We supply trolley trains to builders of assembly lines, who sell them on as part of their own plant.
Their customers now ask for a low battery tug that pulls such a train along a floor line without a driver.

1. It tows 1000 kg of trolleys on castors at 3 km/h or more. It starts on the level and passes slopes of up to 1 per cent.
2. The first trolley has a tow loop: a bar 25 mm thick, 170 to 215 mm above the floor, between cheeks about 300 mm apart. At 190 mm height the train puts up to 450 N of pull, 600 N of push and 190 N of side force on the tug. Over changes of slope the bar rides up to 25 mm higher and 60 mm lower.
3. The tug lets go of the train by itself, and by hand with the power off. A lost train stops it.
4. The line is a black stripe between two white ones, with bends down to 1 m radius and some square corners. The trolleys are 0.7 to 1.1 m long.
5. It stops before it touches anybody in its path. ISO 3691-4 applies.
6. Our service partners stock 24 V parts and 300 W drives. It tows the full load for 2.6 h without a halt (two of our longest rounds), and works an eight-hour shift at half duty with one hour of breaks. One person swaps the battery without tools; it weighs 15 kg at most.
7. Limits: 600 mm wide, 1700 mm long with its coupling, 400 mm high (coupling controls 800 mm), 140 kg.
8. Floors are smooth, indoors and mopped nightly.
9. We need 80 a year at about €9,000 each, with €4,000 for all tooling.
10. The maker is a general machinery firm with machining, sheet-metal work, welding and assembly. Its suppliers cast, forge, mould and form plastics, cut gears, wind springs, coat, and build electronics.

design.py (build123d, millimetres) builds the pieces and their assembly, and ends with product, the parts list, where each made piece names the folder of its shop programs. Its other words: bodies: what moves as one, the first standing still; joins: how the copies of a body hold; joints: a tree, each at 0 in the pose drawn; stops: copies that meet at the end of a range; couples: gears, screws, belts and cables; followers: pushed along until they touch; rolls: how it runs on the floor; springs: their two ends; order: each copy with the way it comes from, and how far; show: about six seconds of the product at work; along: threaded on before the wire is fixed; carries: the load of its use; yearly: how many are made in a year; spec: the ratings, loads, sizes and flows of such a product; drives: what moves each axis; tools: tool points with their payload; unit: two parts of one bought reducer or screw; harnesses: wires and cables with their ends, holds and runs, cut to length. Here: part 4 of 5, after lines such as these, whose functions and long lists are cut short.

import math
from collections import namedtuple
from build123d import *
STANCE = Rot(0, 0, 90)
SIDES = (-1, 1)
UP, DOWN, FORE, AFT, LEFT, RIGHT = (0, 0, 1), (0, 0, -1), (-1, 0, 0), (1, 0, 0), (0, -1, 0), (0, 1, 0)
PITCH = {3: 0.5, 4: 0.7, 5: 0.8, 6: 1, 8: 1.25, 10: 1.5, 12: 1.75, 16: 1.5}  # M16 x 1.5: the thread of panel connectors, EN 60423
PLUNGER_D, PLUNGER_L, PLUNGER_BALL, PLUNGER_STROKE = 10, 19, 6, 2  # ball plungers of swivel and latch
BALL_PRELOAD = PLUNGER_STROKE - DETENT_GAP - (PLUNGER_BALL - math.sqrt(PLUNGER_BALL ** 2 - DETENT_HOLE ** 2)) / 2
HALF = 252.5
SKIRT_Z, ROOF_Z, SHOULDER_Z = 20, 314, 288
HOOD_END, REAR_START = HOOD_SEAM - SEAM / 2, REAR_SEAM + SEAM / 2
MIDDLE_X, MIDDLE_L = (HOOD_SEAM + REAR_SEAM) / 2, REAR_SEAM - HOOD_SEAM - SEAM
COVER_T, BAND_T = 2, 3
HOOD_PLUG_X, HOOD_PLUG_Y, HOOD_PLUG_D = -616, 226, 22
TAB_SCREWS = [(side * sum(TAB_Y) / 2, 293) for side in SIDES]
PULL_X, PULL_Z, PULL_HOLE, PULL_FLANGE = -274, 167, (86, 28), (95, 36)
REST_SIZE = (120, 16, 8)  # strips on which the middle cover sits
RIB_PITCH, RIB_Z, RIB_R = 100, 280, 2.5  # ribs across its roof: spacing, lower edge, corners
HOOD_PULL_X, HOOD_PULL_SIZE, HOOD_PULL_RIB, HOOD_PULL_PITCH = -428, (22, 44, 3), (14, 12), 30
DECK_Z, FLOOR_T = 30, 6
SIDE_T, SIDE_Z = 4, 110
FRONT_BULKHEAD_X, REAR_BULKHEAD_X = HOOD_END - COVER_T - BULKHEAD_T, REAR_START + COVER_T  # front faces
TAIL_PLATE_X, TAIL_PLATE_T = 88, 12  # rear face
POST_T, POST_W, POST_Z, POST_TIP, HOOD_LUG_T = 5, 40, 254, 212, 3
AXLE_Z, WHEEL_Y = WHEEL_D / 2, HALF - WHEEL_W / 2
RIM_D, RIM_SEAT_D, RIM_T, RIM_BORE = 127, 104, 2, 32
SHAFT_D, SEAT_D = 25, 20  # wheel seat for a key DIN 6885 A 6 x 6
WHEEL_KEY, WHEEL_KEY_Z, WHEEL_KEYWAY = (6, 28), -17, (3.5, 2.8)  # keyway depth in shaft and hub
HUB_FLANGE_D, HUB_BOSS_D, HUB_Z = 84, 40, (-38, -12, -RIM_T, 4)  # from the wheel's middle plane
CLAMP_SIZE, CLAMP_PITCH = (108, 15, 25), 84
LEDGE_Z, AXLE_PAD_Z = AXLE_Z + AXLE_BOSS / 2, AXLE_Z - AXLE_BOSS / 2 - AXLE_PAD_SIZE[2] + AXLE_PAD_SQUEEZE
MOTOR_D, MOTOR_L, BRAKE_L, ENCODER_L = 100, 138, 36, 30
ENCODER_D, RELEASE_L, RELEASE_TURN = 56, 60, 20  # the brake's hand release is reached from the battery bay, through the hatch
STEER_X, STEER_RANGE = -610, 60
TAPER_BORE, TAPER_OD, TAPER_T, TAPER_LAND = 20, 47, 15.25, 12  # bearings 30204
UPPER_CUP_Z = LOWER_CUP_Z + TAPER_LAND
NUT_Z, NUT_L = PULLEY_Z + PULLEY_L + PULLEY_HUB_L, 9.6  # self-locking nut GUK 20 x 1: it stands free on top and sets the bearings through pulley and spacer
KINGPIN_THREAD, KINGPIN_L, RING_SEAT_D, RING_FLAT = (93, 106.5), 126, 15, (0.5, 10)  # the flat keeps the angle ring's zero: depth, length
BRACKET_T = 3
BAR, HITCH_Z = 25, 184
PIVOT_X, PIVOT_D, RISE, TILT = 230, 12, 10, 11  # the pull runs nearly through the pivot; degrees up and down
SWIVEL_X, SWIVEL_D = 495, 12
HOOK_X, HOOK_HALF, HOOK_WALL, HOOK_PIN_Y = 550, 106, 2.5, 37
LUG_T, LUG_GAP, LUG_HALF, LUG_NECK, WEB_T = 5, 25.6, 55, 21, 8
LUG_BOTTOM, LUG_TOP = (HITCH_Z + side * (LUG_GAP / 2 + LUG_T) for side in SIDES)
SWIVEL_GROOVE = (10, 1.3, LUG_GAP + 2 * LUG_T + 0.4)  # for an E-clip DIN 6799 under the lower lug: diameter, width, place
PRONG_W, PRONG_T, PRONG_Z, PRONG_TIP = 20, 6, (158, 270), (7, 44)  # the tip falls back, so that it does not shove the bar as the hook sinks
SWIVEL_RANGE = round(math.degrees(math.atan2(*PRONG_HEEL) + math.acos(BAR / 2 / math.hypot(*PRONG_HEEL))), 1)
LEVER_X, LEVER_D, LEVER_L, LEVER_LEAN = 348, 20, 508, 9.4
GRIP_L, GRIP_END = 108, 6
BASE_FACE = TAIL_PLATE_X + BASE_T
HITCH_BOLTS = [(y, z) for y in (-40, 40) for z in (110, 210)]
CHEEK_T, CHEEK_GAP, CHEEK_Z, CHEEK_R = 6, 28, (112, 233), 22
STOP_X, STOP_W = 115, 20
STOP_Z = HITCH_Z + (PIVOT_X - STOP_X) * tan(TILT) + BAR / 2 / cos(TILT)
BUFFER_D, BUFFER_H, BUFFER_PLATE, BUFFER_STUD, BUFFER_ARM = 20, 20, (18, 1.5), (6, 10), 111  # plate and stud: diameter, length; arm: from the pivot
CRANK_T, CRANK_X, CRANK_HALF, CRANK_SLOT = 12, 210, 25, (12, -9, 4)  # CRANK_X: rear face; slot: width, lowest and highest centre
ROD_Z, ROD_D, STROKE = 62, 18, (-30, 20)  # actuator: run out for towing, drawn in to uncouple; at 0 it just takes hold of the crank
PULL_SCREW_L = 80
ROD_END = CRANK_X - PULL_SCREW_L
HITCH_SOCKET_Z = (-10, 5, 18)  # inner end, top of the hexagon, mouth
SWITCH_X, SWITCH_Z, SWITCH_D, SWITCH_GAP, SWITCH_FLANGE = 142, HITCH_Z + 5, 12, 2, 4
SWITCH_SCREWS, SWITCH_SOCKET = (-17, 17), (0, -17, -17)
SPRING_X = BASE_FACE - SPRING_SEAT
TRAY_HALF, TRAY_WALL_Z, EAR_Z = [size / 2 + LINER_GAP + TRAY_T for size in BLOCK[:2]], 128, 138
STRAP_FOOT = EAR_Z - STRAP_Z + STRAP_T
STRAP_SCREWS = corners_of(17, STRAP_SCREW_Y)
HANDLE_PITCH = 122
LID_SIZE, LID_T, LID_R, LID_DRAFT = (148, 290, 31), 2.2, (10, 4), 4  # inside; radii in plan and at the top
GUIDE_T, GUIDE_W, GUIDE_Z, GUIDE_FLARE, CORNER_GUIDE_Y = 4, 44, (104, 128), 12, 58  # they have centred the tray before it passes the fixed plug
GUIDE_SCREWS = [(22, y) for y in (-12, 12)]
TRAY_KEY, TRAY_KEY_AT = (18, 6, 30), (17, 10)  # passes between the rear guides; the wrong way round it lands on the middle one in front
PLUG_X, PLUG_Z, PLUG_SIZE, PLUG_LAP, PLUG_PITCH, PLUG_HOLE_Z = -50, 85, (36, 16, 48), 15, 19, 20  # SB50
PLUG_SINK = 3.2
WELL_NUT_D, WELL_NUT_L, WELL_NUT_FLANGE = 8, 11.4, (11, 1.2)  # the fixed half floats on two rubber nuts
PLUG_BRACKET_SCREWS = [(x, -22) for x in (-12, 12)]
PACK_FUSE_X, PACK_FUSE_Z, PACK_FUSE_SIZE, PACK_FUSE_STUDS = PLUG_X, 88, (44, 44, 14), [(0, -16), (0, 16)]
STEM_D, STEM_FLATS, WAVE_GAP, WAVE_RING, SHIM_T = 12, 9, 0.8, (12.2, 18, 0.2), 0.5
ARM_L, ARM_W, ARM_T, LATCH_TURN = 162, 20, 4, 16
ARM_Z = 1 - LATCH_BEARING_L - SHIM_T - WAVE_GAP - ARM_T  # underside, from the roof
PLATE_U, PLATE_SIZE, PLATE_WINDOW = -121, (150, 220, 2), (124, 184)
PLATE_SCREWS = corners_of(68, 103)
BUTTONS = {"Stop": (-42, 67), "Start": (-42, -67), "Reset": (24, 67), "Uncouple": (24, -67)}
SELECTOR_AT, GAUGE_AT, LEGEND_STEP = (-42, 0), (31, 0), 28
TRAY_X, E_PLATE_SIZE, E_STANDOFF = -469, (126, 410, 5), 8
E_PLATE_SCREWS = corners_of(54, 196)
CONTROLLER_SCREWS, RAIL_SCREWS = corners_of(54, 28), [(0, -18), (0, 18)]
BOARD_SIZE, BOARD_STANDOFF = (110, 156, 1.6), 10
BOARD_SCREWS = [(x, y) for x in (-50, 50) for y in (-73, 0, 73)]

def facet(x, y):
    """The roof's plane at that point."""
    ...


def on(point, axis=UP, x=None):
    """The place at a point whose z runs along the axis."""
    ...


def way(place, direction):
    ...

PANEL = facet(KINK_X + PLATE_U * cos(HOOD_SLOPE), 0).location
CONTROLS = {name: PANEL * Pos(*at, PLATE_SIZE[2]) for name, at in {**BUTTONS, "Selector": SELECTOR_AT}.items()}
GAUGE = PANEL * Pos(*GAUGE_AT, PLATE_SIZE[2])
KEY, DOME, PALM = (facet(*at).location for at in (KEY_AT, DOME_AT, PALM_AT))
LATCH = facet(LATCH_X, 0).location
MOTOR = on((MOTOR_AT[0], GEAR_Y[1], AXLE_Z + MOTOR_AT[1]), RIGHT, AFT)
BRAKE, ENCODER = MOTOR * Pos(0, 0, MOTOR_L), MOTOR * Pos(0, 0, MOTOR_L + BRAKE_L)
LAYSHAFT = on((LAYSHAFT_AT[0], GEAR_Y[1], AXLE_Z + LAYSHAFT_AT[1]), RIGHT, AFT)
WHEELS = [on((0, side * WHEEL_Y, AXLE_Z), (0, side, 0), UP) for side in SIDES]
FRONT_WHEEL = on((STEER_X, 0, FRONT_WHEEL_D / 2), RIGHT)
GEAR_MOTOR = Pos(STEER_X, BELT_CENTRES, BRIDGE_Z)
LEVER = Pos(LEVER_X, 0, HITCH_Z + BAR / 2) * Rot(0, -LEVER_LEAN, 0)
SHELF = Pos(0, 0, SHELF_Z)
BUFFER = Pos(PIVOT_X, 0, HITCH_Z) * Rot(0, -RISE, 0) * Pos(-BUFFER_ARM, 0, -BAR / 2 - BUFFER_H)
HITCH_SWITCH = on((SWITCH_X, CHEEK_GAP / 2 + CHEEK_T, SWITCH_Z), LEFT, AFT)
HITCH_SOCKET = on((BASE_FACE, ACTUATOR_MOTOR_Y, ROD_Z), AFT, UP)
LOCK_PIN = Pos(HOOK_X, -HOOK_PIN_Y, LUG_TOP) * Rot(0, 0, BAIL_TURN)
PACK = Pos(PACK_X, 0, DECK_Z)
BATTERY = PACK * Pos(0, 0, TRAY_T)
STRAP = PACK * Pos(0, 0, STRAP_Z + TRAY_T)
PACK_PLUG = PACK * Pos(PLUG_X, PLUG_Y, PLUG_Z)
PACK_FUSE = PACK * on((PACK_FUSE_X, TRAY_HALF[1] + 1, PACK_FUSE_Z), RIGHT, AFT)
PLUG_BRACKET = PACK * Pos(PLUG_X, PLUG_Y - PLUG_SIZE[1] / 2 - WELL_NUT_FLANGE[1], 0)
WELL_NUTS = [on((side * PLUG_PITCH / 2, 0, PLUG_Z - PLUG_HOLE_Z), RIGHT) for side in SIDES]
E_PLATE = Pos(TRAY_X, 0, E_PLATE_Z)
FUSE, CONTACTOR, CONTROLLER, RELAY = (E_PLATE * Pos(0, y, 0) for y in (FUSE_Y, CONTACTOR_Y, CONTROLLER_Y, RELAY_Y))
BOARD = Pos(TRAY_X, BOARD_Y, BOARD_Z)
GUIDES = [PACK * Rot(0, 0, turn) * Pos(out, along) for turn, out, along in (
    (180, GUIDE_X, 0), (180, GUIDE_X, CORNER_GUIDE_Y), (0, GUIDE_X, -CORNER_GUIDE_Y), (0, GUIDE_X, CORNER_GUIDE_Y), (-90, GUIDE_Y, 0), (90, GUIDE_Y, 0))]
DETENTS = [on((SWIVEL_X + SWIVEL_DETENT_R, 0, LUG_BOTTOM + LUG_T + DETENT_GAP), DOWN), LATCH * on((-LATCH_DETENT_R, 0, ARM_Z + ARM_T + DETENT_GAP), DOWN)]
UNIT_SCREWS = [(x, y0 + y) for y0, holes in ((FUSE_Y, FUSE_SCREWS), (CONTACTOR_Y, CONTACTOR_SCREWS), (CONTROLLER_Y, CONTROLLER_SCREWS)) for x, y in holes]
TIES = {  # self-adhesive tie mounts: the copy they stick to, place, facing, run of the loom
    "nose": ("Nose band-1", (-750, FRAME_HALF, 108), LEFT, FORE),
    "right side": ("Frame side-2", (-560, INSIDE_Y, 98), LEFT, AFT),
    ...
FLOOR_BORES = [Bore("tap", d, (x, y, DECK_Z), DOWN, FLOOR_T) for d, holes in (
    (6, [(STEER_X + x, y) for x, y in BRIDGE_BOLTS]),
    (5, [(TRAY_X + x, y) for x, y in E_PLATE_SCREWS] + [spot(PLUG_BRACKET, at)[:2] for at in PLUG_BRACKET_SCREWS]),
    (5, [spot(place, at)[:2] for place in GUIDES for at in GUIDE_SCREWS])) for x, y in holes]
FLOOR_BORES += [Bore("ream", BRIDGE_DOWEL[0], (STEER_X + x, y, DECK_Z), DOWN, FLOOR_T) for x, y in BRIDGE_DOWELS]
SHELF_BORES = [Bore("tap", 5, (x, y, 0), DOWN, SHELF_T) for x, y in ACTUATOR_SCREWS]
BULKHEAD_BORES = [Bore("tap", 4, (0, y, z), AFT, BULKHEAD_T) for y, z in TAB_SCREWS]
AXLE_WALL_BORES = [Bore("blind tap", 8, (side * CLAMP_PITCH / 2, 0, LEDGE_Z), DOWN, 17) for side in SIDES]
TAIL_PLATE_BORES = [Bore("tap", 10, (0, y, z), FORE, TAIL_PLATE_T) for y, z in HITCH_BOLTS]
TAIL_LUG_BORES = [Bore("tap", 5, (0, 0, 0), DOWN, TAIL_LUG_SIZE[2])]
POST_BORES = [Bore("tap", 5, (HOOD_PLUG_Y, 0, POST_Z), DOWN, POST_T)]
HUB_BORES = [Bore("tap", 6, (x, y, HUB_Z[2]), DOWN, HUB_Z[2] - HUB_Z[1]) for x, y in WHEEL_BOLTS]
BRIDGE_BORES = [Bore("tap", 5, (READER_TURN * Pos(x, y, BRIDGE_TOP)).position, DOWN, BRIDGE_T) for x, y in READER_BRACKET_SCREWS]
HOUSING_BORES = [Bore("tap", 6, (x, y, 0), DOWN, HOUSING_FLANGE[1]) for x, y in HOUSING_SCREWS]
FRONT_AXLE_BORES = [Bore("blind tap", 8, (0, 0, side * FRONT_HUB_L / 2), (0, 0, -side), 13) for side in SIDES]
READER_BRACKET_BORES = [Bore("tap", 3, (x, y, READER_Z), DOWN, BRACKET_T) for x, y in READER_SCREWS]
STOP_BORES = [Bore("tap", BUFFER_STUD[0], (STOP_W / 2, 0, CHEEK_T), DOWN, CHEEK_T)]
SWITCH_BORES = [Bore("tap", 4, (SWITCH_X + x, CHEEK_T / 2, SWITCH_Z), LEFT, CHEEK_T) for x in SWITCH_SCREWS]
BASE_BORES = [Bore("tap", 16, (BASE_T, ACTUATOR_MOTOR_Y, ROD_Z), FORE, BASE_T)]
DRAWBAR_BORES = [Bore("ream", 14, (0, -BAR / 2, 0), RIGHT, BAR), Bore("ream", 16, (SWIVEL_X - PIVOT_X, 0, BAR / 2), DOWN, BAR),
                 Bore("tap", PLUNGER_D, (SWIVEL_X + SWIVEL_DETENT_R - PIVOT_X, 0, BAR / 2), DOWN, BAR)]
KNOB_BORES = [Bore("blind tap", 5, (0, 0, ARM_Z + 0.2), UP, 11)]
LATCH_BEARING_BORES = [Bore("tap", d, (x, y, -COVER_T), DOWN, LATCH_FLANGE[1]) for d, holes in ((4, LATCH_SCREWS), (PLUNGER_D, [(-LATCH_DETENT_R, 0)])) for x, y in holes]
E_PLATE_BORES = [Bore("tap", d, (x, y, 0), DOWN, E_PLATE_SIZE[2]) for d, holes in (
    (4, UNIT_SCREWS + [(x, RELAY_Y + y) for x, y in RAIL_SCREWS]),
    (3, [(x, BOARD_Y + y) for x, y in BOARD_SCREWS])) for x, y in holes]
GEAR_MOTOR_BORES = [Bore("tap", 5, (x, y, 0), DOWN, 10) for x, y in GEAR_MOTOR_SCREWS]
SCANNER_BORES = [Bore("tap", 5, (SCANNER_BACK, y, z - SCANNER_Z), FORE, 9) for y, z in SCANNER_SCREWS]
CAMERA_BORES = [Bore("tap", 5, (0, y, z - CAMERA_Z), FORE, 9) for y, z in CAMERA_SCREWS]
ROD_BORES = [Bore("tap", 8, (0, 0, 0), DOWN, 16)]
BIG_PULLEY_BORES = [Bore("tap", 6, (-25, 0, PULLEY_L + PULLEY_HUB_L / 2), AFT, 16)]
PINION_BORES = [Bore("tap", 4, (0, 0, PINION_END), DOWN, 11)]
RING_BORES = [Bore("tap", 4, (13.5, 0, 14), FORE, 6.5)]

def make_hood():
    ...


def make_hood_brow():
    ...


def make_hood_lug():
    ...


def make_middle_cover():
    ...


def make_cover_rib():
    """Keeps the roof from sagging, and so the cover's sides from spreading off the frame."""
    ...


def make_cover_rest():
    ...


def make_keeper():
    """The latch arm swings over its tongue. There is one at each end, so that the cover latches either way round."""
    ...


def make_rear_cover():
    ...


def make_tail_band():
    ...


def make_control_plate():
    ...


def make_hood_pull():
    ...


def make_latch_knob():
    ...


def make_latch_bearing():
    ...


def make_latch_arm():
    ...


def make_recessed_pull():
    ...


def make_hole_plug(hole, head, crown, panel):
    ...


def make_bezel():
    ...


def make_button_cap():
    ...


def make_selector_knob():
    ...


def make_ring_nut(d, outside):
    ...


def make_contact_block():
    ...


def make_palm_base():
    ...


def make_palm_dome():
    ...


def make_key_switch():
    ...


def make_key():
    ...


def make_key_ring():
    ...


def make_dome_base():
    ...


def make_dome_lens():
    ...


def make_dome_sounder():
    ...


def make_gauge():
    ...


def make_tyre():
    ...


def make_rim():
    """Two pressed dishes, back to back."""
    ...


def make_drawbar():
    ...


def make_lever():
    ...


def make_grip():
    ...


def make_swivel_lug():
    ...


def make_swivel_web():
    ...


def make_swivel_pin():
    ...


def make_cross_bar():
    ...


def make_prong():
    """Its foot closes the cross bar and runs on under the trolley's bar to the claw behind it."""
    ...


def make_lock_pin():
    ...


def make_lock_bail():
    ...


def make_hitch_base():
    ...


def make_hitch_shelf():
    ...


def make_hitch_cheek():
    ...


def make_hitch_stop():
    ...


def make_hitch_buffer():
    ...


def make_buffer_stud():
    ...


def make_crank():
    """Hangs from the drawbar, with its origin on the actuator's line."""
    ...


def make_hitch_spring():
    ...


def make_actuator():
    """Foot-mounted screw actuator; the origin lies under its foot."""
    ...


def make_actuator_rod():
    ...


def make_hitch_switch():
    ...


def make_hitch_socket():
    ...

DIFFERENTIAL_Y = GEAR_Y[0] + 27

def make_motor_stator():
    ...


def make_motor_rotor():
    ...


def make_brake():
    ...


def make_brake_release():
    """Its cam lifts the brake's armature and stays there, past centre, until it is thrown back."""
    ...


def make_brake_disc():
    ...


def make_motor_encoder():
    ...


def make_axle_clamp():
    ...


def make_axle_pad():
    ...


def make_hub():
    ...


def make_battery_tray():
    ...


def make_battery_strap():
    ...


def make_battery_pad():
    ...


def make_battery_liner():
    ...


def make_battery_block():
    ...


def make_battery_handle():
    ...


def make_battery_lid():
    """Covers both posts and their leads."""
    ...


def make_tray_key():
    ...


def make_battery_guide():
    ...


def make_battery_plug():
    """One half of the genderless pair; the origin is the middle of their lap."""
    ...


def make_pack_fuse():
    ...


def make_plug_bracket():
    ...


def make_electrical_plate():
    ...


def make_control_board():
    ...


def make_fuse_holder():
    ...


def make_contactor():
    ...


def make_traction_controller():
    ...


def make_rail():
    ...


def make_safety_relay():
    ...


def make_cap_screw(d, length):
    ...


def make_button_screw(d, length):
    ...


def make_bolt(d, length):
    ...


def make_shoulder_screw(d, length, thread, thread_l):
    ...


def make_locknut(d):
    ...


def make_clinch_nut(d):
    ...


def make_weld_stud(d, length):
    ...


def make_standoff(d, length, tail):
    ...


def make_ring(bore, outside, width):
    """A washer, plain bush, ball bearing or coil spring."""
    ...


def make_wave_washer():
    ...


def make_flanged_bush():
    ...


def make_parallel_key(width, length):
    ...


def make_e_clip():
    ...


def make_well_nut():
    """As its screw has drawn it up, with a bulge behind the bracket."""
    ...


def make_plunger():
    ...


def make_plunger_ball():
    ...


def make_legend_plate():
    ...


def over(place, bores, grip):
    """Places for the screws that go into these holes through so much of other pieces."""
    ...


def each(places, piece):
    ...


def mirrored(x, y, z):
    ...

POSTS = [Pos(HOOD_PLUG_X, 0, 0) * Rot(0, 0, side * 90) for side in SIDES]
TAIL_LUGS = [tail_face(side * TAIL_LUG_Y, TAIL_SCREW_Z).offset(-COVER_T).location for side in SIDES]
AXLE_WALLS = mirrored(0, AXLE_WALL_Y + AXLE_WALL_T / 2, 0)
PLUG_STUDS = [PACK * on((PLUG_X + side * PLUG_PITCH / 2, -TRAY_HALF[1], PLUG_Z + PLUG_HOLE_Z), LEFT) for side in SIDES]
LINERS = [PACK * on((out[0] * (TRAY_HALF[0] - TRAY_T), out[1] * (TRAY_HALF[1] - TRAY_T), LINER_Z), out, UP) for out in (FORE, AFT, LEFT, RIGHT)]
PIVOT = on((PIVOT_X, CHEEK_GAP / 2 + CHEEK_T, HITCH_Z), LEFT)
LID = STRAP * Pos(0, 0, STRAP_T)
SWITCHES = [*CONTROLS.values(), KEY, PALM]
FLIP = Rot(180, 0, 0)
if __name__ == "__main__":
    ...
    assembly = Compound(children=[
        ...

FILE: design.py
        STANCE * MOTOR * make_motor_stator(),  # Motor stator-1
        STANCE * MOTOR * make_motor_rotor(),  # Motor rotor-1
        *each([MOTOR * Pos(0, 0, z) for z in (4, MOTOR_L - 12)], make_ring(12, 28, 8)),  # Motor bearing
        STANCE * BRAKE * make_brake(),  # Brake-1
        STANCE * BRAKE * make_brake_disc(),  # Brake disc-1
        STANCE * ENCODER * make_brake_release(),  # Brake release-1
        STANCE * ENCODER * make_motor_encoder(),  # Motor encoder-1
        *each([place * Pos(0, 0, AXLE_PAD_Z) * FLIP for place in AXLE_WALLS], make_axle_pad()),  # Axle pad
        *each([place * Pos(0, 0, LEDGE_Z) for place in AXLE_WALLS], make_axle_clamp()),  # Axle clamp
        *each([at for place in AXLE_WALLS for at in over(place, AXLE_WALL_BORES, CLAMP_SIZE[2])], make_cap_screw(8, 40)),  # Clamp screw
        *each([place * Pos(SEAT_D / 2 - WHEEL_KEYWAY[0], 0, WHEEL_KEY_Z) * Rot(0, 90, 0) for place in WHEELS], make_parallel_key(*WHEEL_KEY)),  # Wheel key
        *each(WHEELS, make_hub()),  # Hub
        *each([place * Pos(0, 0, HUB_Z[3]) for place in WHEELS], make_ring(13, 30, 3)),  # Hub washer
        *each([place * Pos(0, 0, HUB_Z[3] + 3) for place in WHEELS], make_locknut(12)),  # Hub nut
        *each(WHEELS, make_rim()),  # Rim
        *each(WHEELS, make_tyre()),  # Tyre
        *each([at for place in WHEELS for at in over(place, HUB_BORES, 2 * RIM_T)], make_bolt(6, 16)),  # Wheel bolt

        STANCE * SHELF * make_hitch_shelf(),  # Hitch shelf-1
        STANCE * SHELF * make_actuator(),  # Actuator-1
        STANCE * on((ROD_END, 0, ROD_Z), AFT) * make_actuator_rod(),  # Actuator rod-1
        *each(over(SHELF, SHELF_BORES, 5), make_cap_screw(5, 10)),  # Actuator screw
        STANCE * on((ROD_END, 0, ROD_Z), AFT) * make_shoulder_screw(10, PULL_SCREW_L, 8, 13),  # Pull screw-1
        STANCE * HITCH_SWITCH * make_hitch_switch(),  # Hitch switch-1
        *each([HITCH_SWITCH * Pos(x, 0, -SWITCH_FLANGE) * FLIP for x in SWITCH_SCREWS], make_button_screw(4, 10)),  # Hitch switch screw
        STANCE * HITCH_SOCKET * make_hitch_socket(),  # Hitch socket-1
        STANCE * Pos(TAIL_PLATE_X, 0, 0) * make_hitch_base(),  # Hitch base-1
        *each(mirrored(0, (CHEEK_GAP + CHEEK_T) / 2, 0), make_hitch_cheek()),  # Hitch cheek
        *each([BUFFER * Pos(-STOP_W / 2, 0, -CHEEK_T), Pos(STOP_X, 0, STOP_Z)], make_hitch_stop()),  # Hitch stop
        STANCE * BUFFER * make_hitch_buffer(),  # Hitch buffer-1
        STANCE * BUFFER * make_buffer_stud(),  # Buffer stud-1
        *each([on((BASE_FACE, *at), AFT) for at in HITCH_BOLTS], make_cap_screw(10, 20)),  # Hitch screw
        STANCE * on((SPRING_X, 0, ROD_Z), AFT) * make_hitch_spring(),  # Hitch spring-1
        STANCE * Pos(PIVOT_X, 0, HITCH_Z) * make_drawbar(),  # Drawbar-1
        *each(DETENTS, make_plunger()),  # Detent
        *each([place * Pos(0, 0, -BALL_PRELOAD) for place in DETENTS], make_plunger_ball()),  # Detent ball
        STANCE * on((CRANK_X, 0, ROD_Z), FORE, LEFT) * make_crank(),  # Crank-1
        STANCE * LEVER * make_lever(),  # Lever-1
        STANCE * LEVER * Pos(0, 0, LEVER_L + GRIP_END - GRIP_L) * make_grip(),  # Grip-1
        *each([on((PIVOT_X, side * BAR / 2, HITCH_Z), (0, side, 0)) for side in SIDES], make_flanged_bush()),  # Pivot bush
        STANCE * PIVOT * make_shoulder_screw(PIVOT_D, CHEEK_GAP + 2 * CHEEK_T, 10, 16),  # Pivot screw-1
        STANCE * PIVOT * FLIP * make_locknut(10),  # Pivot nut-1
        STANCE * Pos(SWIVEL_X, 0, HITCH_Z - BAR / 2) * make_ring(SWIVEL_D, 16, BAR),  # Swivel bush-1
        *each([Pos(SWIVEL_X, 0, z) for z in (LUG_BOTTOM, LUG_TOP - LUG_T)], make_swivel_lug()),  # Swivel lug
        STANCE * Pos(HOOK_X - BAR / 2 - 0.3, 0, HITCH_Z) * make_swivel_web(),  # Swivel web-1
        STANCE * Pos(SWIVEL_X, 0, LUG_TOP) * make_swivel_pin(),  # Swivel pin-1
        STANCE * Pos(SWIVEL_X, 0, LUG_TOP - SWIVEL_GROOVE[2] - 1.25) * make_e_clip(),  # Swivel clip-1
        STANCE * Pos(HOOK_X, 0, HITCH_Z) * make_cross_bar(),  # Cross bar-1
        *each(mirrored(HOOK_X, HOOK_HALF + PRONG_T / 2, HITCH_Z), make_prong()),  # Prong
        STANCE * LOCK_PIN * make_lock_pin(),  # Lock pin-1
        STANCE * LOCK_PIN * make_lock_bail(),  # Lock bail-1
        STANCE * Pos(HOOK_X, HOOK_PIN_Y, LUG_TOP) * make_bolt(8, 50),  # Hook bolt-1
        STANCE * Pos(HOOK_X, HOOK_PIN_Y, LUG_BOTTOM) * FLIP * make_locknut(8),  # Hook nut-1

        *each([Pos(TRAY_X + x, y, DECK_Z) for x, y in E_PLATE_SCREWS], make_standoff(5, E_STANDOFF, 6)),  # Plate standoff
        STANCE * E_PLATE * make_electrical_plate(),  # Electrical plate-1
        *each([E_PLATE * Pos(*at) for at in E_PLATE_SCREWS], make_button_screw(5, 10)),  # Plate screw
        STANCE * FUSE * make_fuse_holder(),  # Fuse holder-1
        STANCE * CONTACTOR * make_contactor(),  # Contactor-1
        STANCE * CONTROLLER * make_traction_controller(),  # Traction controller-1
        *each([E_PLATE * Pos(*at, 5) for at in UNIT_SCREWS], make_cap_screw(4, 10)),  # Unit screw
        STANCE * RELAY * make_rail(),  # Rail-1
        *each([RELAY * Pos(*at, 1) for at in RAIL_SCREWS], make_button_screw(4, 6)),  # Rail screw
        STANCE * RELAY * make_safety_relay(),  # Safety relay-1
        *each([BOARD * Pos(*at, -BOARD_STANDOFF) for at in BOARD_SCREWS], make_standoff(3, BOARD_STANDOFF, 6)),  # Board standoff
        STANCE * BOARD * make_control_board(),  # Control board-1
        *each([BOARD * Pos(*at, BOARD_SIZE[2]) for at in BOARD_SCREWS], make_button_screw(3, 6)),  # Board screw

        *each(GUIDES, make_battery_guide()),  # Battery guide
        *each([place * Pos(*at, GUIDE_T) for place in GUIDES for at in GUIDE_SCREWS], make_button_screw(5, 10)),  # Guide screw
        STANCE * PLUG_BRACKET * make_plug_bracket(),  # Plug bracket-1
        *each([PLUG_BRACKET * Pos(*at, BRACKET_T) for at in PLUG_BRACKET_SCREWS], make_button_screw(5, 8)),  # Plug bracket screw
        *each([PACK_PLUG * FLIP, PACK_PLUG], make_battery_plug()),  # Battery plug
        *each([PLUG_BRACKET * place for place in WELL_NUTS], make_well_nut()),  # Well nut
        *each([PLUG_BRACKET * place * Pos(0, 0, WELL_NUT_FLANGE[1] + PLUG_SIZE[1] - PLUG_SINK) for place in WELL_NUTS], make_cap_screw(3, 25)),  # Plug screw
        STANCE * PACK * make_battery_tray(),  # Battery tray-1
        STANCE * PACK * Pos(TRAY_HALF[0], *TRAY_KEY_AT) * make_tray_key(),  # Tray key-1
        *each(PLUG_STUDS, make_weld_stud(3, 20)),  # Plug stud
        *each([place * Pos(0, 0, PLUG_SIZE[1] + 1 - PLUG_SINK) for place in PLUG_STUDS], make_locknut(3)),  # Plug nut
        *each([PACK * Pos(*at, EAR_Z) * FLIP for at in STRAP_SCREWS], make_clinch_nut(5)),  # Tray nut
        STANCE * PACK_FUSE * make_pack_fuse(),  # Pack fuse-1
        *each([PACK_FUSE * Pos(*at, -1) for at in PACK_FUSE_STUDS], make_weld_stud(3, 20)),  # Fuse stud
        *each([PACK_FUSE * Pos(*at, PACK_FUSE_SIZE[2]) for at in PACK_FUSE_STUDS], make_locknut(3)),  # Fuse nut
        *each(LINERS, make_battery_liner()),  # Battery liner
        STANCE * BATTERY * make_battery_block(),  # Battery block-1
        STANCE * STRAP * make_battery_strap(),  # Battery strap-1
        STANCE * STRAP * make_battery_pad(),  # Battery pad-1
        *each([STRAP * Pos(*at, STRAP_FOOT) for at in STRAP_SCREWS], make_button_screw(5, 10)),  # Strap screw
        STANCE * LID * make_battery_lid(),  # Battery lid-1
        STANCE * LID * Pos(0, 0, LID_T) * make_battery_handle(),  # Battery handle-1
        *each([STRAP * at * FLIP for at in mirrored(0, HANDLE_PITCH / 2, 0)], make_clinch_nut(6)),  # Handle nut
        *each([LID * at for at in mirrored(0, HANDLE_PITCH / 2, LID_T + 8)], make_cap_screw(6, 20)),  # Handle screw

        STANCE * make_rear_cover(),  # Rear cover-1
        STANCE * make_tail_band(),  # Tail band-1
        *each(over(Pos(REAR_BULKHEAD_X, 0, 0), BULKHEAD_BORES, COVER_T), make_button_screw(4, 6)),  # Rear cover screw
        *each([at for place in TAIL_LUGS for at in over(place, TAIL_LUG_BORES, COVER_T)], make_button_screw(5, 8)),  # Tail screw
        STANCE * LATCH * make_latch_bearing(),  # Latch bearing-1
        *each(over(LATCH, LATCH_BEARING_BORES[:4], COVER_T), make_button_screw(4, 10)),  # Latch bearing screw
        STANCE * LATCH * make_latch_knob(),  # Latch knob-1
        STANCE * LATCH * Pos(0, 0, ARM_Z + ARM_T) * make_wave_washer(),  # Wave washer-1
        STANCE * LATCH * Pos(0, 0, ARM_Z + ARM_T + WAVE_GAP) * make_ring(*WAVE_RING[:2], SHIM_T),  # Latch shim-1
        STANCE * LATCH * Pos(0, 0, ARM_Z) * make_latch_arm(),  # Latch arm-1
        STANCE * LATCH * Pos(0, 0, ARM_Z - 1.2) * make_ring(5.3, 15, 1.2),  # Latch washer-1
        STANCE * LATCH * Pos(0, 0, ARM_Z - 1.2) * FLIP * make_button_screw(5, 10),  # Latch screw-1

        STANCE * make_middle_cover(),  # Middle cover-1
        *each([Pos(MIDDLE_X + side * RIB_PITCH / 2, 0, 0) for side in SIDES], make_cover_rib()),  # Cover rib
        *each(mirrored(MIDDLE_X, HALF - COVER_T - REST_SIZE[2] / 2, SIDE_Z), make_cover_rest()),  # Cover rest
        *each([Pos(), Pos(2 * MIDDLE_X, 0, 0) * Rot(0, 0, 180)], make_keeper()),  # Keeper
        *each([on((PULL_X, side * HALF, PULL_Z), (0, side, 0), (-side, 0, 0)) for side in SIDES], make_recessed_pull()),  # Recessed pull

        STANCE * make_hood(),  # Hood-1
        STANCE * make_hood_brow(),  # Hood brow-1
        *each(POSTS, make_hood_lug()),  # Hood lug
        *each([at for place in POSTS for at in over(place, POST_BORES, HOOD_LUG_T)], make_button_screw(5, 8)),  # Hood screw
        *each([on((HOOD_END, *at), AFT) for at in TAB_SCREWS], make_button_screw(4, 6)),  # Hood tab screw
        *each([facet(HOOD_PLUG_X, side * HOOD_PLUG_Y).location for side in SIDES], make_hole_plug(HOOD_PLUG_D, 28, 3, COVER_T)),  # Hood plug
        STANCE * Pos(HOOD_PULL_X, 0, ROOF_Z) * make_hood_pull(),  # Hood pull-1
        *each(mirrored(HOOD_PULL_X, HOOD_PULL_PITCH / 2, ROOF_Z + HOOD_PULL_SIZE[2]), make_button_screw(3, 10)),  # Hood pull screw
        *each([at * FLIP for at in mirrored(HOOD_PULL_X, HOOD_PULL_PITCH / 2, ROOF_Z - COVER_T)], make_locknut(3)),  # Hood pull nut
        *each([PANEL * Pos(*at, -COVER_T) * FLIP for at in PLATE_SCREWS], make_clinch_nut(4)),  # Hood nut
        STANCE * PANEL * make_control_plate(),  # Control plate-1
        *each([PANEL * Pos(*at, PLATE_SIZE[2]) for at in PLATE_SCREWS], make_button_screw(4, 8)),  # Control plate screw
        *each([place * Pos(LEGEND_STEP, 0, 0) for place in CONTROLS.values()], make_legend_plate()),  # Legend plate
        *each([CONTROLS[name] for name in BUTTONS], make_bezel()),  # Button bezel
        STANCE * CONTROLS["Stop"] * make_button_cap(),  # Stop button-1
        STANCE * CONTROLS["Start"] * make_button_cap(),  # Start button-1
        STANCE * CONTROLS["Reset"] * make_button_cap(),  # Reset button-1
        STANCE * CONTROLS["Uncouple"] * make_button_cap(),  # Uncouple button-1
        STANCE * CONTROLS["Selector"] * make_bezel(),  # Selector bezel-1
        STANCE * CONTROLS["Selector"] * make_selector_knob(),  # Selector knob-1
        STANCE * KEY * make_key_switch(),  # Key switch-1
        STANCE * KEY * make_key(),  # Key-1
        STANCE * KEY * Pos(0, 0, 28) * Rot(65, 0, 0) * Pos(0, 0, -12) * Rot(90, 0, 0) * make_key_ring(),  # Key ring-1
        STANCE * PALM * make_palm_base(),  # Emergency stop base-1
        STANCE * PALM * make_palm_dome(),  # Emergency stop dome-1
        *each([place * Pos(0, 0, -COVER_T) for place in SWITCHES], make_ring_nut(22, 29)),  # Ring nut
        *each([CONTROLS["Start"], CONTROLS["Reset"], CONTROLS["Uncouple"], KEY], make_contact_block()),  # Contact block
        STANCE * CONTROLS["Stop"] * make_contact_block(),  # Halt contacts-1
        STANCE * CONTROLS["Selector"] * make_contact_block(),  # Selector contacts-1
        STANCE * PALM * make_contact_block(),  # Stop contacts-1
        STANCE * GAUGE * make_gauge(),  # Battery gauge-1
        STANCE * GAUGE * Pos(0, 0, -PLATE_SIZE[2]) * make_ring_nut(52, 60),  # Gauge nut-1
        STANCE * DOME * make_dome_base(),  # Dome base-1
        STANCE * DOME * make_dome_lens(),  # Dome lens-1
        STANCE * DOME * make_dome_sounder(),  # Dome sounder-1
        STANCE * DOME * Pos(0, 0, -COVER_T) * make_ring_nut(30, 40),  # Dome nut-1
    ])


# Bill of materials

def numbered(name, last, first=1):
    return [f"{name}-{k}" for k in range(first, last + 1)]


def tapped(bores):
    return [{"male": False, "d": b.d, "pitch": PITCH[b.d], "from": list(b.at), "to": list(Vector(b.at) + Vector(b.along) * b.depth)} for b in bores if "tap" in b.kind]


def thread(d, low, high, male=True, pitch=None):
    return {"male": male, "d": d, "pitch": pitch or PITCH[d], "from": [0, 0, low], "to": [0, 0, high]}


def made(names, material, finish):
    return {name: {"folder": name.lower().replace(" ", "_"), "material": material, "finish": finish, "threads": THREADS.get(name, [])} for name in names.split(", ")}


def standard(names, size, finish="zinc steel"):
    return {name: {"bought": size, "finish": finish} for name in names.split(", ")}


def unit(name, material, finish, grams, *threads, **more):
    return {"bought": name, "material": material, "finish": finish, "grams": grams, "threads": list(threads), **more}


THREADS = {name: tapped(bores) for name, bores in {
    "Floor": FLOOR_BORES, "Front bulkhead": BULKHEAD_BORES, "Rear bulkhead": BULKHEAD_BORES, "Axle wall": AXLE_WALL_BORES, "Tail plate": TAIL_PLATE_BORES,
    "Tail lug": TAIL_LUG_BORES, "Hood post": POST_BORES, "Hub": HUB_BORES, "Steering bridge": BRIDGE_BORES, "Kingpin housing": HOUSING_BORES,
    "Front axle": FRONT_AXLE_BORES, "Reader bracket": READER_BRACKET_BORES, "Hitch shelf": SHELF_BORES, "Hitch base": BASE_BORES, "Hitch cheek": SWITCH_BORES,
    "Hitch stop": STOP_BORES, "Drawbar": DRAWBAR_BORES, "Latch knob": KNOB_BORES, "Latch bearing": LATCH_BEARING_BORES, "Electrical plate": E_PLATE_BORES}.items()}
THREADS["Kingpin"] = [thread(TAPER_BORE, *KINGPIN_THREAD, pitch=1)]
S235, S355, DC01, BLACK, GREEN, ZINC = "mild steel S235", "structural steel S355", "steel DC01", "#1d1e21 paint", "#45b335 paint", "zinc steel"
TRANSAXLE = "transaxle: DC motor 24 V 300 W 3000 rpm, gearbox 40:1 with differential, spring brake 4 N m with latching hand release and its switch, keyed sin/cos safety encoder PL d"
DRIVE_WHEEL = "solid rubber wheel 250 x 80 on a pressed rim"
FRONT_WHEEL_UNIT = "polyurethane wheel 125 x 40, bore 15, ball-bearing, cast iron, 400 kg"
TAPER_BEARING = "taper roller bearing 30204, 20 x 47 x 15.25"
STEERING_MOTOR = "planetary gear motor 52 mm, 24 V, 48 rpm, 6.3 N m, keyed 12 mm shaft in two ball bearings for 500 N radial, holes on 42, with leads"
ANGLE_SENSOR = "magnetic encoder ring and reader 41, bore 15, absolute 18 bit, side cable"
ACTUATOR = "foot-mounted linear actuator 24 V, 1000 N, 8 mm/s, stroke 50, self-locking, with end switches"
STOP_BUFFER = "polyurethane stop buffer 20 x 20, 90 Shore A, stud M6 x 10"
WIRE_LOCK_PIN = "wire lock pin 8 x 70 with square spring clip"
LASER_SCANNER = "safety laser scanner 24 V 4 W, 270 degrees, two switchable protective fields to 3 m"
BALL_PLUNGER = "ball plunger M10 x 19, slot, steel, 20 to 40 N"
PUSH_BUTTON = "industrial push button head 22 mm, momentary, flush"
SELECTOR = "selector switch head 22 mm, 2 positions, momentary, spring return"
KEY_SWITCH = "key switch head 22 mm, 2 positions, maintained, with dust cap"
PALM_STOP = "emergency stop palm button 22 mm, 78 mm dome on a yellow disc, latching"
DOME_LAMP = "LED dome lamp 50 mm with sounder, 24 V 1.5 W, M30"

PIECES = {
    **made("Floor, Frame side, Front bulkhead, Rear bulkhead, Scanner wall, Nose guard, Nose band, Nose lip, Axle wall, Tail plate, Tail lug, Hood post, Skirt, Inlet skirt, Scanner bracket", S235, BLACK),
    **made("Shroud, Middle cover, Rear cover, Tail band, Battery tray", DC01, BLACK),
    **made("Splash guard, Cover rib, Cover rest, Keeper, Battery strap, Tray key", S235, BLACK),
    **made("Hood, Hood brow", DC01, GREEN),
    **made("Hood lug", S235, GREEN),
    **made("Stop post, Fork crown, Fork disc, Fork leg, Reader bracket, Axle clamp, Plug bracket, Battery guide", S235, ZINC),
    **made("Hitch base, Hitch cheek, Hitch stop, Hitch shelf, Drawbar, Swivel web, Cross bar", S235, ZINC),
    **made("Steering bridge, Kingpin, Crank, Lever, Swivel lug, Prong", S355, ZINC),
    **made("Hub, Front axle, Swivel pin", "steel C45", ZINC),
    **made("Latch knob, Kingpin spacer", "stainless steel 303", "stainless steel"),
    **made("Latch arm", "stainless steel 304", "stainless steel"),
    **made("Hitch spring", "spring steel", "blackened steel"),
    **made("Kingpin housing", "aluminium 6061-T6", "aluminium"),
    **made("Electrical plate", "aluminium 5052-H32", "aluminium"),
    **made("Control plate", "aluminium 5052-H32", "#2b2b2d paint"),
    **made("Hood pull, Latch bearing", "acetal (POM)", "black plastic"),
    **made("Battery lid", "ABS V0", "black plastic"),
    **made("Battery pad, Battery liner", "foam", "black rubber"),
    **made("Axle pad", "rubber NBR", "black rubber"),
    **made("Control board", "FR4", "green plastic"),

    **standard("Reader screw", "ISO4762 M3x14"),
    **standard("Plug screw", "ISO4762 M3x25"),
    **standard("Unit screw, Pinion screw", "ISO4762 M4x10"),
    **standard("Actuator screw", "ISO4762 M5x10"),
    **standard("Bridge screw", "ISO4762 M6x12"),
    **standard("Handle screw", "ISO4762 M6x20"),
    **standard("Front axle screw", "ISO4762 M8x16"),
    **standard("Clamp screw", "ISO4762 M8x40"),
    **standard("Hitch screw", "ISO4762 M10x20"),
    **standard("Board screw", "ISO7380 M3x6"),
    **standard("Hood pull screw", "ISO7380 M3x10"),
    **standard("Rail screw, Rear cover screw, Hood tab screw", "ISO7380 M4x6"),
    **standard("Control plate screw", "ISO7380 M4x8"),
    **standard("Latch bearing screw, Hitch switch screw", "ISO7380 M4x10"),
    **standard("Scanner bracket screw, Reader bracket screw, Plug bracket screw, Tail screw, Hood screw", "ISO7380 M5x8"),
    **standard("Camera screw, Scanner screw, Plate screw, Strap screw, Guide screw, Latch screw", "ISO7380 M5x10"),
    **standard("Steering motor screw", "ISO7380 M5x12"),
    **standard("Housing screw", "ISO7380 M6x16"),
    **standard("Set screw", "ISO4026 M4x5"),
    **standard("Large set screw", "ISO4026 M6x12"),
    **standard("Wheel bolt", "ISO4017 M6x16"),
    **standard("Hook bolt", "ISO4017 M8x50"),
    **standard("Bridge dowel", "ISO2338 6x12", "bright steel"),
    **standard("Plug nut, Fuse nut, Hood pull nut", "ISO10511 M3"),
    **standard("Hook nut", "ISO7040 M8"),
    **standard("Pivot nut", "ISO7040 M10"),
    **standard("Hub nut", "ISO7040 M12"),
    **standard("Hood nut", "CLINCH M4"),
    **standard("Tray nut, Scanner bracket nut", "CLINCH M5"),
    **standard("Handle nut", "CLINCH M6"),
    **standard("Swivel clip", "DIN6799 10"),
    **dict.fromkeys(("Skirt stud", "Inlet stud"), unit("weld stud M5 x 12, ISO 13918 PT, steel 4.8, copper plated", S235, "copper plated steel", 1.6, thread(5, 2, 12))),
    **dict.fromkeys(("Plug stud", "Fuse stud"), unit("weld stud M3 x 20, ISO 13918 PT, steel 4.8, copper plated", S235, "copper plated steel", 1, thread(3, 2, 20))),
    **dict.fromkeys(("Skirt nut", "Inlet nut"), unit("serrated flange nut M5, class 8, zinc plated, DIN 6923", "steel", ZINC, 2.1, thread(5, 0, 5, False))),
    "Hub washer": unit("thick washer 13 x 30 x 3", "steel", ZINC, 13),
    "Latch washer": unit("large washer ISO7093 M5, 15 x 1.2", "steel", ZINC, 1.5),
    "Wave washer": unit("wave spring washer 12 x 18 x 0.2, for 12 mm shaft, free height 1.5, 25 N at 0.8", "spring steel", "bright steel", 0.216, flexible=True),
    "Latch shim": unit("shim washer 12.2 x 18 x 0.5", "steel", "bright steel", 0.5),
    "Well nut": unit("rubber well nut M3 with brass thread, for an 8 mm hole", "rubber", "black rubber", 1.2, thread(3, -WELL_NUT_L, 5 - WELL_NUT_L, False), flexible=True),
    "Detent": unit(BALL_PLUNGER, "mild steel", "blackened steel", 8.9, thread(PLUNGER_D, -PLUNGER_L, 0)),
    "Detent ball": unit(BALL_PLUNGER, "hardened steel", "hardened steel", 0.9),
    "Plate standoff": unit("male-female hexagon standoff M5 x 8 + 6", "brass", "brass", 3.5, thread(5, -6, 0), thread(5, 2, E_STANDOFF, False)),
    "Board standoff": unit("male-female hexagon standoff M3 x 10 + 6", "brass", "brass", 2, thread(3, -6, 0), thread(3, 2, BOARD_STANDOFF, False)),
    "Pivot screw": unit("shoulder screw 12 x 40, M10, ISO 7379, 12.9", "alloy steel 12.9", "blackened steel", 58, thread(10, -16, 0)),
    "Pull screw": unit("shoulder screw 10 x 80, M8, ISO 7379, 12.9", "alloy steel 12.9", "blackened steel", 63, thread(8, -13, 0)),
    "Wheel key": unit("parallel key DIN6885 A 6 x 6 x 28, steel C45", "steel C45", "bright steel", 7.5),
    "Pulley key": unit("parallel key DIN6885 A 6 x 6 x 22, steel C45", "steel C45", "bright steel", 5.8),
    "Pinion key": unit("parallel key DIN6885 A 4 x 4 x 16, steel C45", "steel C45", "bright steel", 1.9),
    "Pinion washer": unit("mudguard washer 4.3 x 20 x 1.5", "steel", ZINC, 3.5),
    "Kingpin nut": unit("self-locking slotted bearing nut GUK M20 x 1, 32 x 9.6", "steel", ZINC, 30, thread(TAPER_BORE, 0, NUT_L, False, 1)),
    "Kingpin seal": unit("rotary shaft seal 30 x 47 x 7, type A, nbr", "rubber", "black rubber", 16),

    "Taper cup": unit(TAPER_BEARING, "bearing steel 100Cr6", "ground steel", 40),
    "Taper cone": unit(TAPER_BEARING, "bearing steel 100Cr6", "ground steel", 80),
    "Pivot bush": unit("flanged plain bush 12 x 14 x 9, flange 20, steel-backed, self-lubricating", "steel", "bright steel", 4),
    "Swivel bush": unit("sintered bronze bush 12 x 16 x 25", "sintered bronze", "bronze", 15),
    "Wall grommet": unit("rubber grommet 28 x 19, 3 mm panel", "rubber", "black rubber", 3, flexible=True),
    "Grommet": unit("rubber grommet 28 x 19, 4 mm panel", "rubber", "black rubber", 3, flexible=True),
    "Tie mount": unit("self-adhesive cable tie mount 19 x 19", "PA6", "white plastic", 1),
    "Nose plug": unit("hole plug 25 mm, flat head 30, panel 0.8 to 3.2", "PA6", "black plastic", 2),
    "Hood plug": unit("hole plug 22 mm, domed head 28", "PA6", "black plastic", 2),
    "Recessed pull": unit("snap-in recessed pull 95 x 36", "ABS", "#26282c plastic", 12),
    "Grip": unit("ribbed rubber grip 20 x 108", "rubber", "#2a2d35 rubber", 85),
    "Hitch buffer": unit(STOP_BUFFER, "polyurethane", "black rubber", 7),
    "Buffer stud": unit(STOP_BUFFER, "steel", ZINC, 5, thread(BUFFER_STUD[0], -BUFFER_STUD[1], 0)),
    "Lock pin": unit(WIRE_LOCK_PIN, "steel", ZINC, 36),
    "Lock bail": unit(WIRE_LOCK_PIN, "spring steel", ZINC, 8.5, flexible=True),
    "Battery handle": unit("bridge handle, holes 122 apart", "PA6-GF30", "black plastic", 50),
    "Legend plate": unit("self-adhesive legend plate 27 x 18", "aluminium", "#d5d5d0 paint", 1),

    "Axle case": unit(TRANSAXLE, "aluminium A380", "aluminium", 2100),
    "Axle bearing": unit(TRANSAXLE, "bearing steel 100Cr6", "steel", 80),
    "Axle seal": unit(TRANSAXLE, "rubber", "black rubber", 17),
    "Left half shaft": unit(TRANSAXLE, "alloy steel 42CrMo4", "steel", 380, thread(12, 3, 24)),
    "Right half shaft": unit(TRANSAXLE, "alloy steel 42CrMo4", "steel", 1200, thread(12, 3, 24)),
    "Differential": unit(TRANSAXLE, "case-hardening steel 16MnCr5", "steel", 1320),
    "Layshaft": unit(TRANSAXLE, "case-hardening steel 16MnCr5", "steel", 500),
    "Motor stator": unit(TRANSAXLE, "steel and ferrite", "black paint", 2800),
    "Motor rotor": unit(TRANSAXLE, "steel and copper", "copper", 2000),
    "Motor bearing": unit(TRANSAXLE, "bearing steel 100Cr6", "steel", 21),
    "Brake": unit(TRANSAXLE, "steel", ZINC, 820),
    "Brake disc": unit(TRANSAXLE, "steel with linings", "dark grey paint", 80),
    "Brake release": unit(TRANSAXLE, "steel", "red paint", 75),
    "Motor encoder": unit(TRANSAXLE, "aluminium", "aluminium", 140),
    "Rim": unit(DRIVE_WHEEL, "steel", ZINC, 750),
    "Tyre": unit(DRIVE_WHEEL, "rubber", "black rubber", 3200),
    "Front wheel centre": unit(FRONT_WHEEL_UNIT, "cast iron", "grey paint", 1077),
    "Front tread": unit(FRONT_WHEEL_UNIT, "polyurethane", "#8c3a1e plastic", 173),
    "Front wheel bearings": unit(FRONT_WHEEL_UNIT, "bearing steel", "steel", 118),
    "Steering motor": unit(STEERING_MOTOR, "steel and zinc", "steel", 1250, *tapped(GEAR_MOTOR_BORES)),
    "Steering motor shaft": unit(STEERING_MOTOR, "steel C45", "steel", 39, *tapped(PINION_BORES)),
    "Large pulley": unit("timing pulley HTD 5M, 60 teeth, 15 mm belt, bore 20, keyway", "aluminium 6061", "aluminium", 388, *tapped(BIG_PULLEY_BORES)),
    "Small pulley": unit("timing pulley HTD 5M, 20 teeth, 15 mm belt, bore 12, keyway", "steel C45", "blackened steel", 92),
    "Belt": unit("timing belt round-tooth 5 mm, 15 wide, endless, 450 long, 90 teeth", "rubber", "black rubber", 23, flexible=True),
    "Angle ring": unit(ANGLE_SENSOR, S235, "blackened steel", 112, *tapped(RING_BORES)),
    "Angle reader": unit(ANGLE_SENSOR, "zinc", "zinc", 32),
    "Actuator": unit(ACTUATOR, "aluminium and steel", "aluminium", 850),
    "Actuator rod": unit(ACTUATOR, "stainless steel", "chrome", 150, *tapped(ROD_BORES)),
    "Hitch switch": unit("inductive proximity sensor 12 mm, flanged, for flush mounting, 24 V PNP, NO and NC outputs, range 4 mm", "PBT-GF30", "#e08a1e plastic", 20),
    "Hitch socket": unit("M12 panel connector, 4 pins, 4 A, for an M16 x 1.5 hole, with wires", "nickel-plated zinc and PA6", "chrome", 22, thread(BASE_BORES[0].d, HITCH_SOCKET_Z[0], 0)),
    "Scanner": unit(LASER_SCANNER, "aluminium", "black paint", 680, *tapped(SCANNER_BORES)),
    "Scanner optics": unit(LASER_SCANNER, "PC", "#14121a plastic", 80),
    "Scanner cap": unit(LASER_SCANNER, "aluminium", "chrome", 35),
    "Scanner lamps": unit(LASER_SCANNER, "PC", "#9aa0a8 plastic", 5),
    "Line camera": unit("optical line guidance sensor with its own light, 24 V 3 W", "aluminium", "dark grey paint", 200, *tapped(CAMERA_BORES)),
    "Battery block": unit("LiFePO4 battery 25.6 V 36 Ah, 229 x 138 x 208, M6, with BMS and thermistor, protection for 50 A, 100 A for 10 s and 30 A of charge", "cells in ABS", "dark grey plastic", 8200),
    "Charging inlet": unit("flush DC charging socket, two poles of 30 A and an inhibit pin, keyed, finger-proof, sealed, with 6 mm2 leads", "zinc and PA6", "black paint", 110),
    "Battery plug": unit("battery connector SB50, 50 A, with crimped leads", "PC", "red plastic", 40),
    "Fuse holder": unit("fuse block 32 V with a 30 A slow bolt-down fuse and a 7.5 A blade fuse", "PA6-GF30", "black plastic", 70),
    "Pack fuse": unit("covered maxi fuse holder 32 V with a 40 A fuse and 6 mm2 leads", "PA6", "black plastic", 45),
    "Contactor": unit("DC contactor 80 A with NC mirror contact, coil 24 V 6 W", "PA6-GF30", "dark grey plastic", 240),
    "Traction controller": unit("traction controller for brushed motors, 24 V, 45 A peak, regenerative, with precharge, quick-stop, charger inhibit and safe torque off inputs", "aluminium and ABS", "black plastic", 400),
    "Rail": unit("top-hat rail EN 60715 35 x 7.5, 50 long", "steel", ZINC, 17),
    "Safety relay": unit("programmable safety relay 24 V 3 W, 45 wide, 12 safe inputs with test pulses, sin/cos speed monitor with 5 V repeater outputs, 2 contacts 6 A and 4 safe outputs", "PA6", "yellow plastic", 280),
    "Button bezel": unit(PUSH_BUTTON, "PA6", "aluminium", 12, thread(22, -14, -2, pitch=1.5)),
    **{f"{name} button": unit(PUSH_BUTTON, "PC", f"{colour} plastic", 2.5) for name, colour in zip(BUTTONS, ("#d0303a", "#12c878", "#d8a80c", "white"))},
    "Selector bezel": unit(SELECTOR, "PA6", "aluminium", 12, thread(22, -14, -2, pitch=1.5)),
    "Selector knob": unit(SELECTOR, "PA6", "black plastic", 7),
    "Key switch": unit(KEY_SWITCH, "PA6", "black plastic", 30, thread(22, -14, -2, pitch=1.5)),
    "Key": unit(KEY_SWITCH, "brass and PA6", "black plastic", 15),
    "Key ring": unit("split key ring 25 mm", "spring steel", "chrome", 1.2),
    "Emergency stop base": unit(PALM_STOP, "PA6", "#e6cf10 plastic", 30, thread(22, -14, -2, pitch=1.5)),
    "Emergency stop dome": unit(PALM_STOP, "PC", "#e01410 plastic", 30),
    "Ring nut": unit("ring nut M22 x 1.5 for panel controls", "PA6", "grey plastic", 3, thread(22, -5, 0, False, 1.5)),
    "Contact block": unit("clip-on contact block, 1 NO, 10 A", "PA6", "grey plastic", 19),
    "Halt contacts": unit("clip-on contact block, 1 NC, positive opening, 10 A", "PA6", "grey plastic", 19),
    "Selector contacts": unit("clip-on contact block, 1 NO and 1 NC, positive opening, 10 A", "PA6", "grey plastic", 28),
    "Stop contacts": unit("clip-on contact block, 2 NC, positive opening, 10 A", "PA6", "grey plastic", 28),
    "Battery gauge": unit("battery charge indicator with settable discharge curve and hour counter, 52 mm, 24 V", "ABS", "#101012 plastic", 70, thread(52, -20, -2, pitch=1.5)),
    "Gauge nut": unit("ring nut M52 x 1.5", "PA6", "black plastic", 5, thread(52, -5, 0, False, 1.5)),
    "Dome base": unit(DOME_LAMP, "PC", "#0c4a14 plastic", 35, thread(30, -19, -2, pitch=1.5)),
    "Dome lens": unit(DOME_LAMP, "PC", "#eafff0 plastic", 20),
    "Dome sounder": unit(DOME_LAMP, "PC", "#2c6a48 plastic", 3),
    "Dome nut": unit("ring nut M30 x 1.5", "PA6", "black plastic", 4, thread(30, -5, 0, False, 1.5)),
}

BODIES = {
    "frame": ["Floor-1"],
    "left wheel": ["Left half shaft-1", "Wheel key-1", "Hub-1", "Hub washer-1", "Hub nut-1", "Rim-1", "Tyre-1", *numbered("Wheel bolt", 5)],
    "right wheel": ["Right half shaft-1", "Wheel key-2", "Hub-2", "Hub washer-2", "Hub nut-2", "Rim-2", "Tyre-2", *numbered("Wheel bolt", 10, 6)],
    "differential": ["Differential-1"],
    "layshaft": ["Layshaft-1"],
    "rotor": ["Motor rotor-1", "Brake disc-1"],
    "brake release": ["Brake release-1"],
    "fork": ["Kingpin-1", "Fork crown-1", "Fork disc-1", *numbered("Fork leg", 2), *numbered("Taper cone", 2), "Kingpin spacer-1", "Kingpin nut-1", "Front axle-1", *numbered("Front axle screw", 2),
             "Front wheel bearings-1", "Pulley key-1", "Large pulley-1", "Large set screw-1", "Angle ring-1", "Set screw-1"],
    "front wheel": ["Front wheel centre-1", "Front tread-1"],
    "steering pinion": ["Steering motor shaft-1", "Pinion key-1", "Small pulley-1", "Pinion washer-1", "Pinion screw-1"],
    "actuator rod": ["Actuator rod-1", "Pull screw-1"],
    "drawbar": ["Drawbar-1", "Crank-1", "Lever-1", "Grip-1", *numbered("Pivot bush", 2), "Swivel bush-1", "Detent-1"],
    "swivel ball": ["Detent ball-1"],
    "latch ball": ["Detent ball-2"],
    "hook": [*numbered("Swivel lug", 2), "Swivel web-1", "Swivel pin-1", "Swivel clip-1", "Cross bar-1", *numbered("Prong", 2),
             "Lock pin-1", "Lock bail-1", "Hook bolt-1", "Hook nut-1"],
    "latch": ["Latch knob-1", "Latch shim-1", "Wave washer-1", "Latch arm-1", "Latch washer-1", "Latch screw-1"],
    "middle cover": ["Middle cover-1", *numbered("Cover rib", 2), *numbered("Cover rest", 2), *numbered("Keeper", 2), *numbered("Recessed pull", 2)],
    "cassette": ["Battery tray-1", *numbered("Plug stud", 2), *numbered("Plug nut", 2), *numbered("Tray nut", 4), "Battery plug-2", "Battery block-1",
                 "Battery strap-1", "Battery pad-1", *numbered("Strap screw", 4), "Battery handle-1", *numbered("Handle screw", 2), *numbered("Handle nut", 2),
                 "Pack fuse-1", *numbered("Fuse stud", 2), *numbered("Fuse nut", 2), *numbered("Battery liner", 4), "Battery lid-1", "Tray key-1"],
    **{f"{name.lower()} button": [f"{name} button-1"] for name in BUTTONS},
    "emergency stop": ["Emergency stop dome-1"],
    "selector": ["Selector knob-1"],
    "key": ["Key-1", "Key ring-1"],
}


def joint(name, kind, parent, at, axis, moves=None, **more):
    return {"name": name, "type": kind, "on": parent, "moves": moves or name, "at": list(at), "axis": list(axis), **more}


JOINTS = [
    joint("left wheel", "hinge", "frame", WHEELS[0].position, LEFT),
    joint("right wheel", "hinge", "frame", WHEELS[1].position, LEFT),
    joint("traction", "hinge", "frame", (0, DIFFERENTIAL_Y, AXLE_Z), LEFT, "differential"),
    joint("layshaft", "hinge", "frame", LAYSHAFT.position, LEFT),
    joint("rotor", "hinge", "frame", MOTOR.position, LEFT),
    joint("brake release", "hinge", "frame", ENCODER.position, LEFT, range=[0, RELEASE_TURN], holds_by=["Brake release-1", "Brake-1"]),
    joint("steering", "hinge", "frame", (STEER_X, 0, UPPER_CUP_Z), UP, "fork", range=[-STEER_RANGE, STEER_RANGE]),
    joint("steering pinion", "hinge", "frame", GEAR_MOTOR.position, UP),
    joint("front wheel", "hinge", "fork", FRONT_WHEEL.position, LEFT),
    joint("uncouple", "slide", "frame", (0, 0, ROD_Z), FORE, "actuator rod", range=list(STROKE)),
    joint("drawbar", "hinge", "frame", (PIVOT_X, 0, HITCH_Z), RIGHT, range=[-RISE, TILT]),
    joint("swivel", "hinge", "drawbar", (SWIVEL_X, 0, HITCH_Z), UP, "hook", range=[-SWIVEL_RANGE, SWIVEL_RANGE], holds_by=["Detent ball-1", "Swivel lug-1"]),
    joint("latch", "hinge", "frame", LATCH.position, way(LATCH, UP), range=[0, LATCH_TURN], holds_by=["Detent ball-2", "Latch arm-1"]),
    *[joint(name, "slide", parent, place.position, way(place, DOWN), range=[-BALL_PRELOAD, PLUNGER_STROKE - BALL_PRELOAD])
      for name, parent, place in zip(("swivel ball", "latch ball"), ("drawbar", "frame"), DETENTS)],
    joint("middle cover", "slide", "frame", (MIDDLE_X, 0, SIDE_Z), UP, range=[0, 520], after={"latch": LATCH_TURN}, comes_out=True, lifts_off=True),
    joint("cassette", "slide", "frame", PACK.position, UP, range=[0, 290], after={"latch": LATCH_TURN, "middle cover": 520}, comes_out=True, lifts_off=True),
    *[joint(f"{name.lower()} button", "slide", "frame", CONTROLS[name].position, way(PANEL, DOWN), range=[0, 4]) for name in BUTTONS],
    joint("emergency stop", "slide", "frame", PALM.position, way(PALM, DOWN), range=[0, 3]),
    joint("selector", "hinge", "frame", CONTROLS["Selector"].position, way(PANEL, UP), range=[0, 90]),
    joint("key", "hinge", "frame", KEY.position, way(KEY, UP), range=[0, 90]),
]


def joined(how, base, *others):
    return [[other, base, how] for other in others]


def paired(how, first, second, count):
    return [[a, b, how] for a, b in zip(numbered(first, count), numbered(second, count))]


BARRELS = [*numbered("Button bezel", 4), "Selector bezel-1", "Key switch-1", "Emergency stop base-1"]
CONTACTS = ["Halt contacts-1", *numbered("Contact block", 3), "Selector contacts-1", "Contact block-4", "Stop contacts-1"]
MOUNTS = dict(zip(TIES, numbered("Tie mount", len(TIES))))
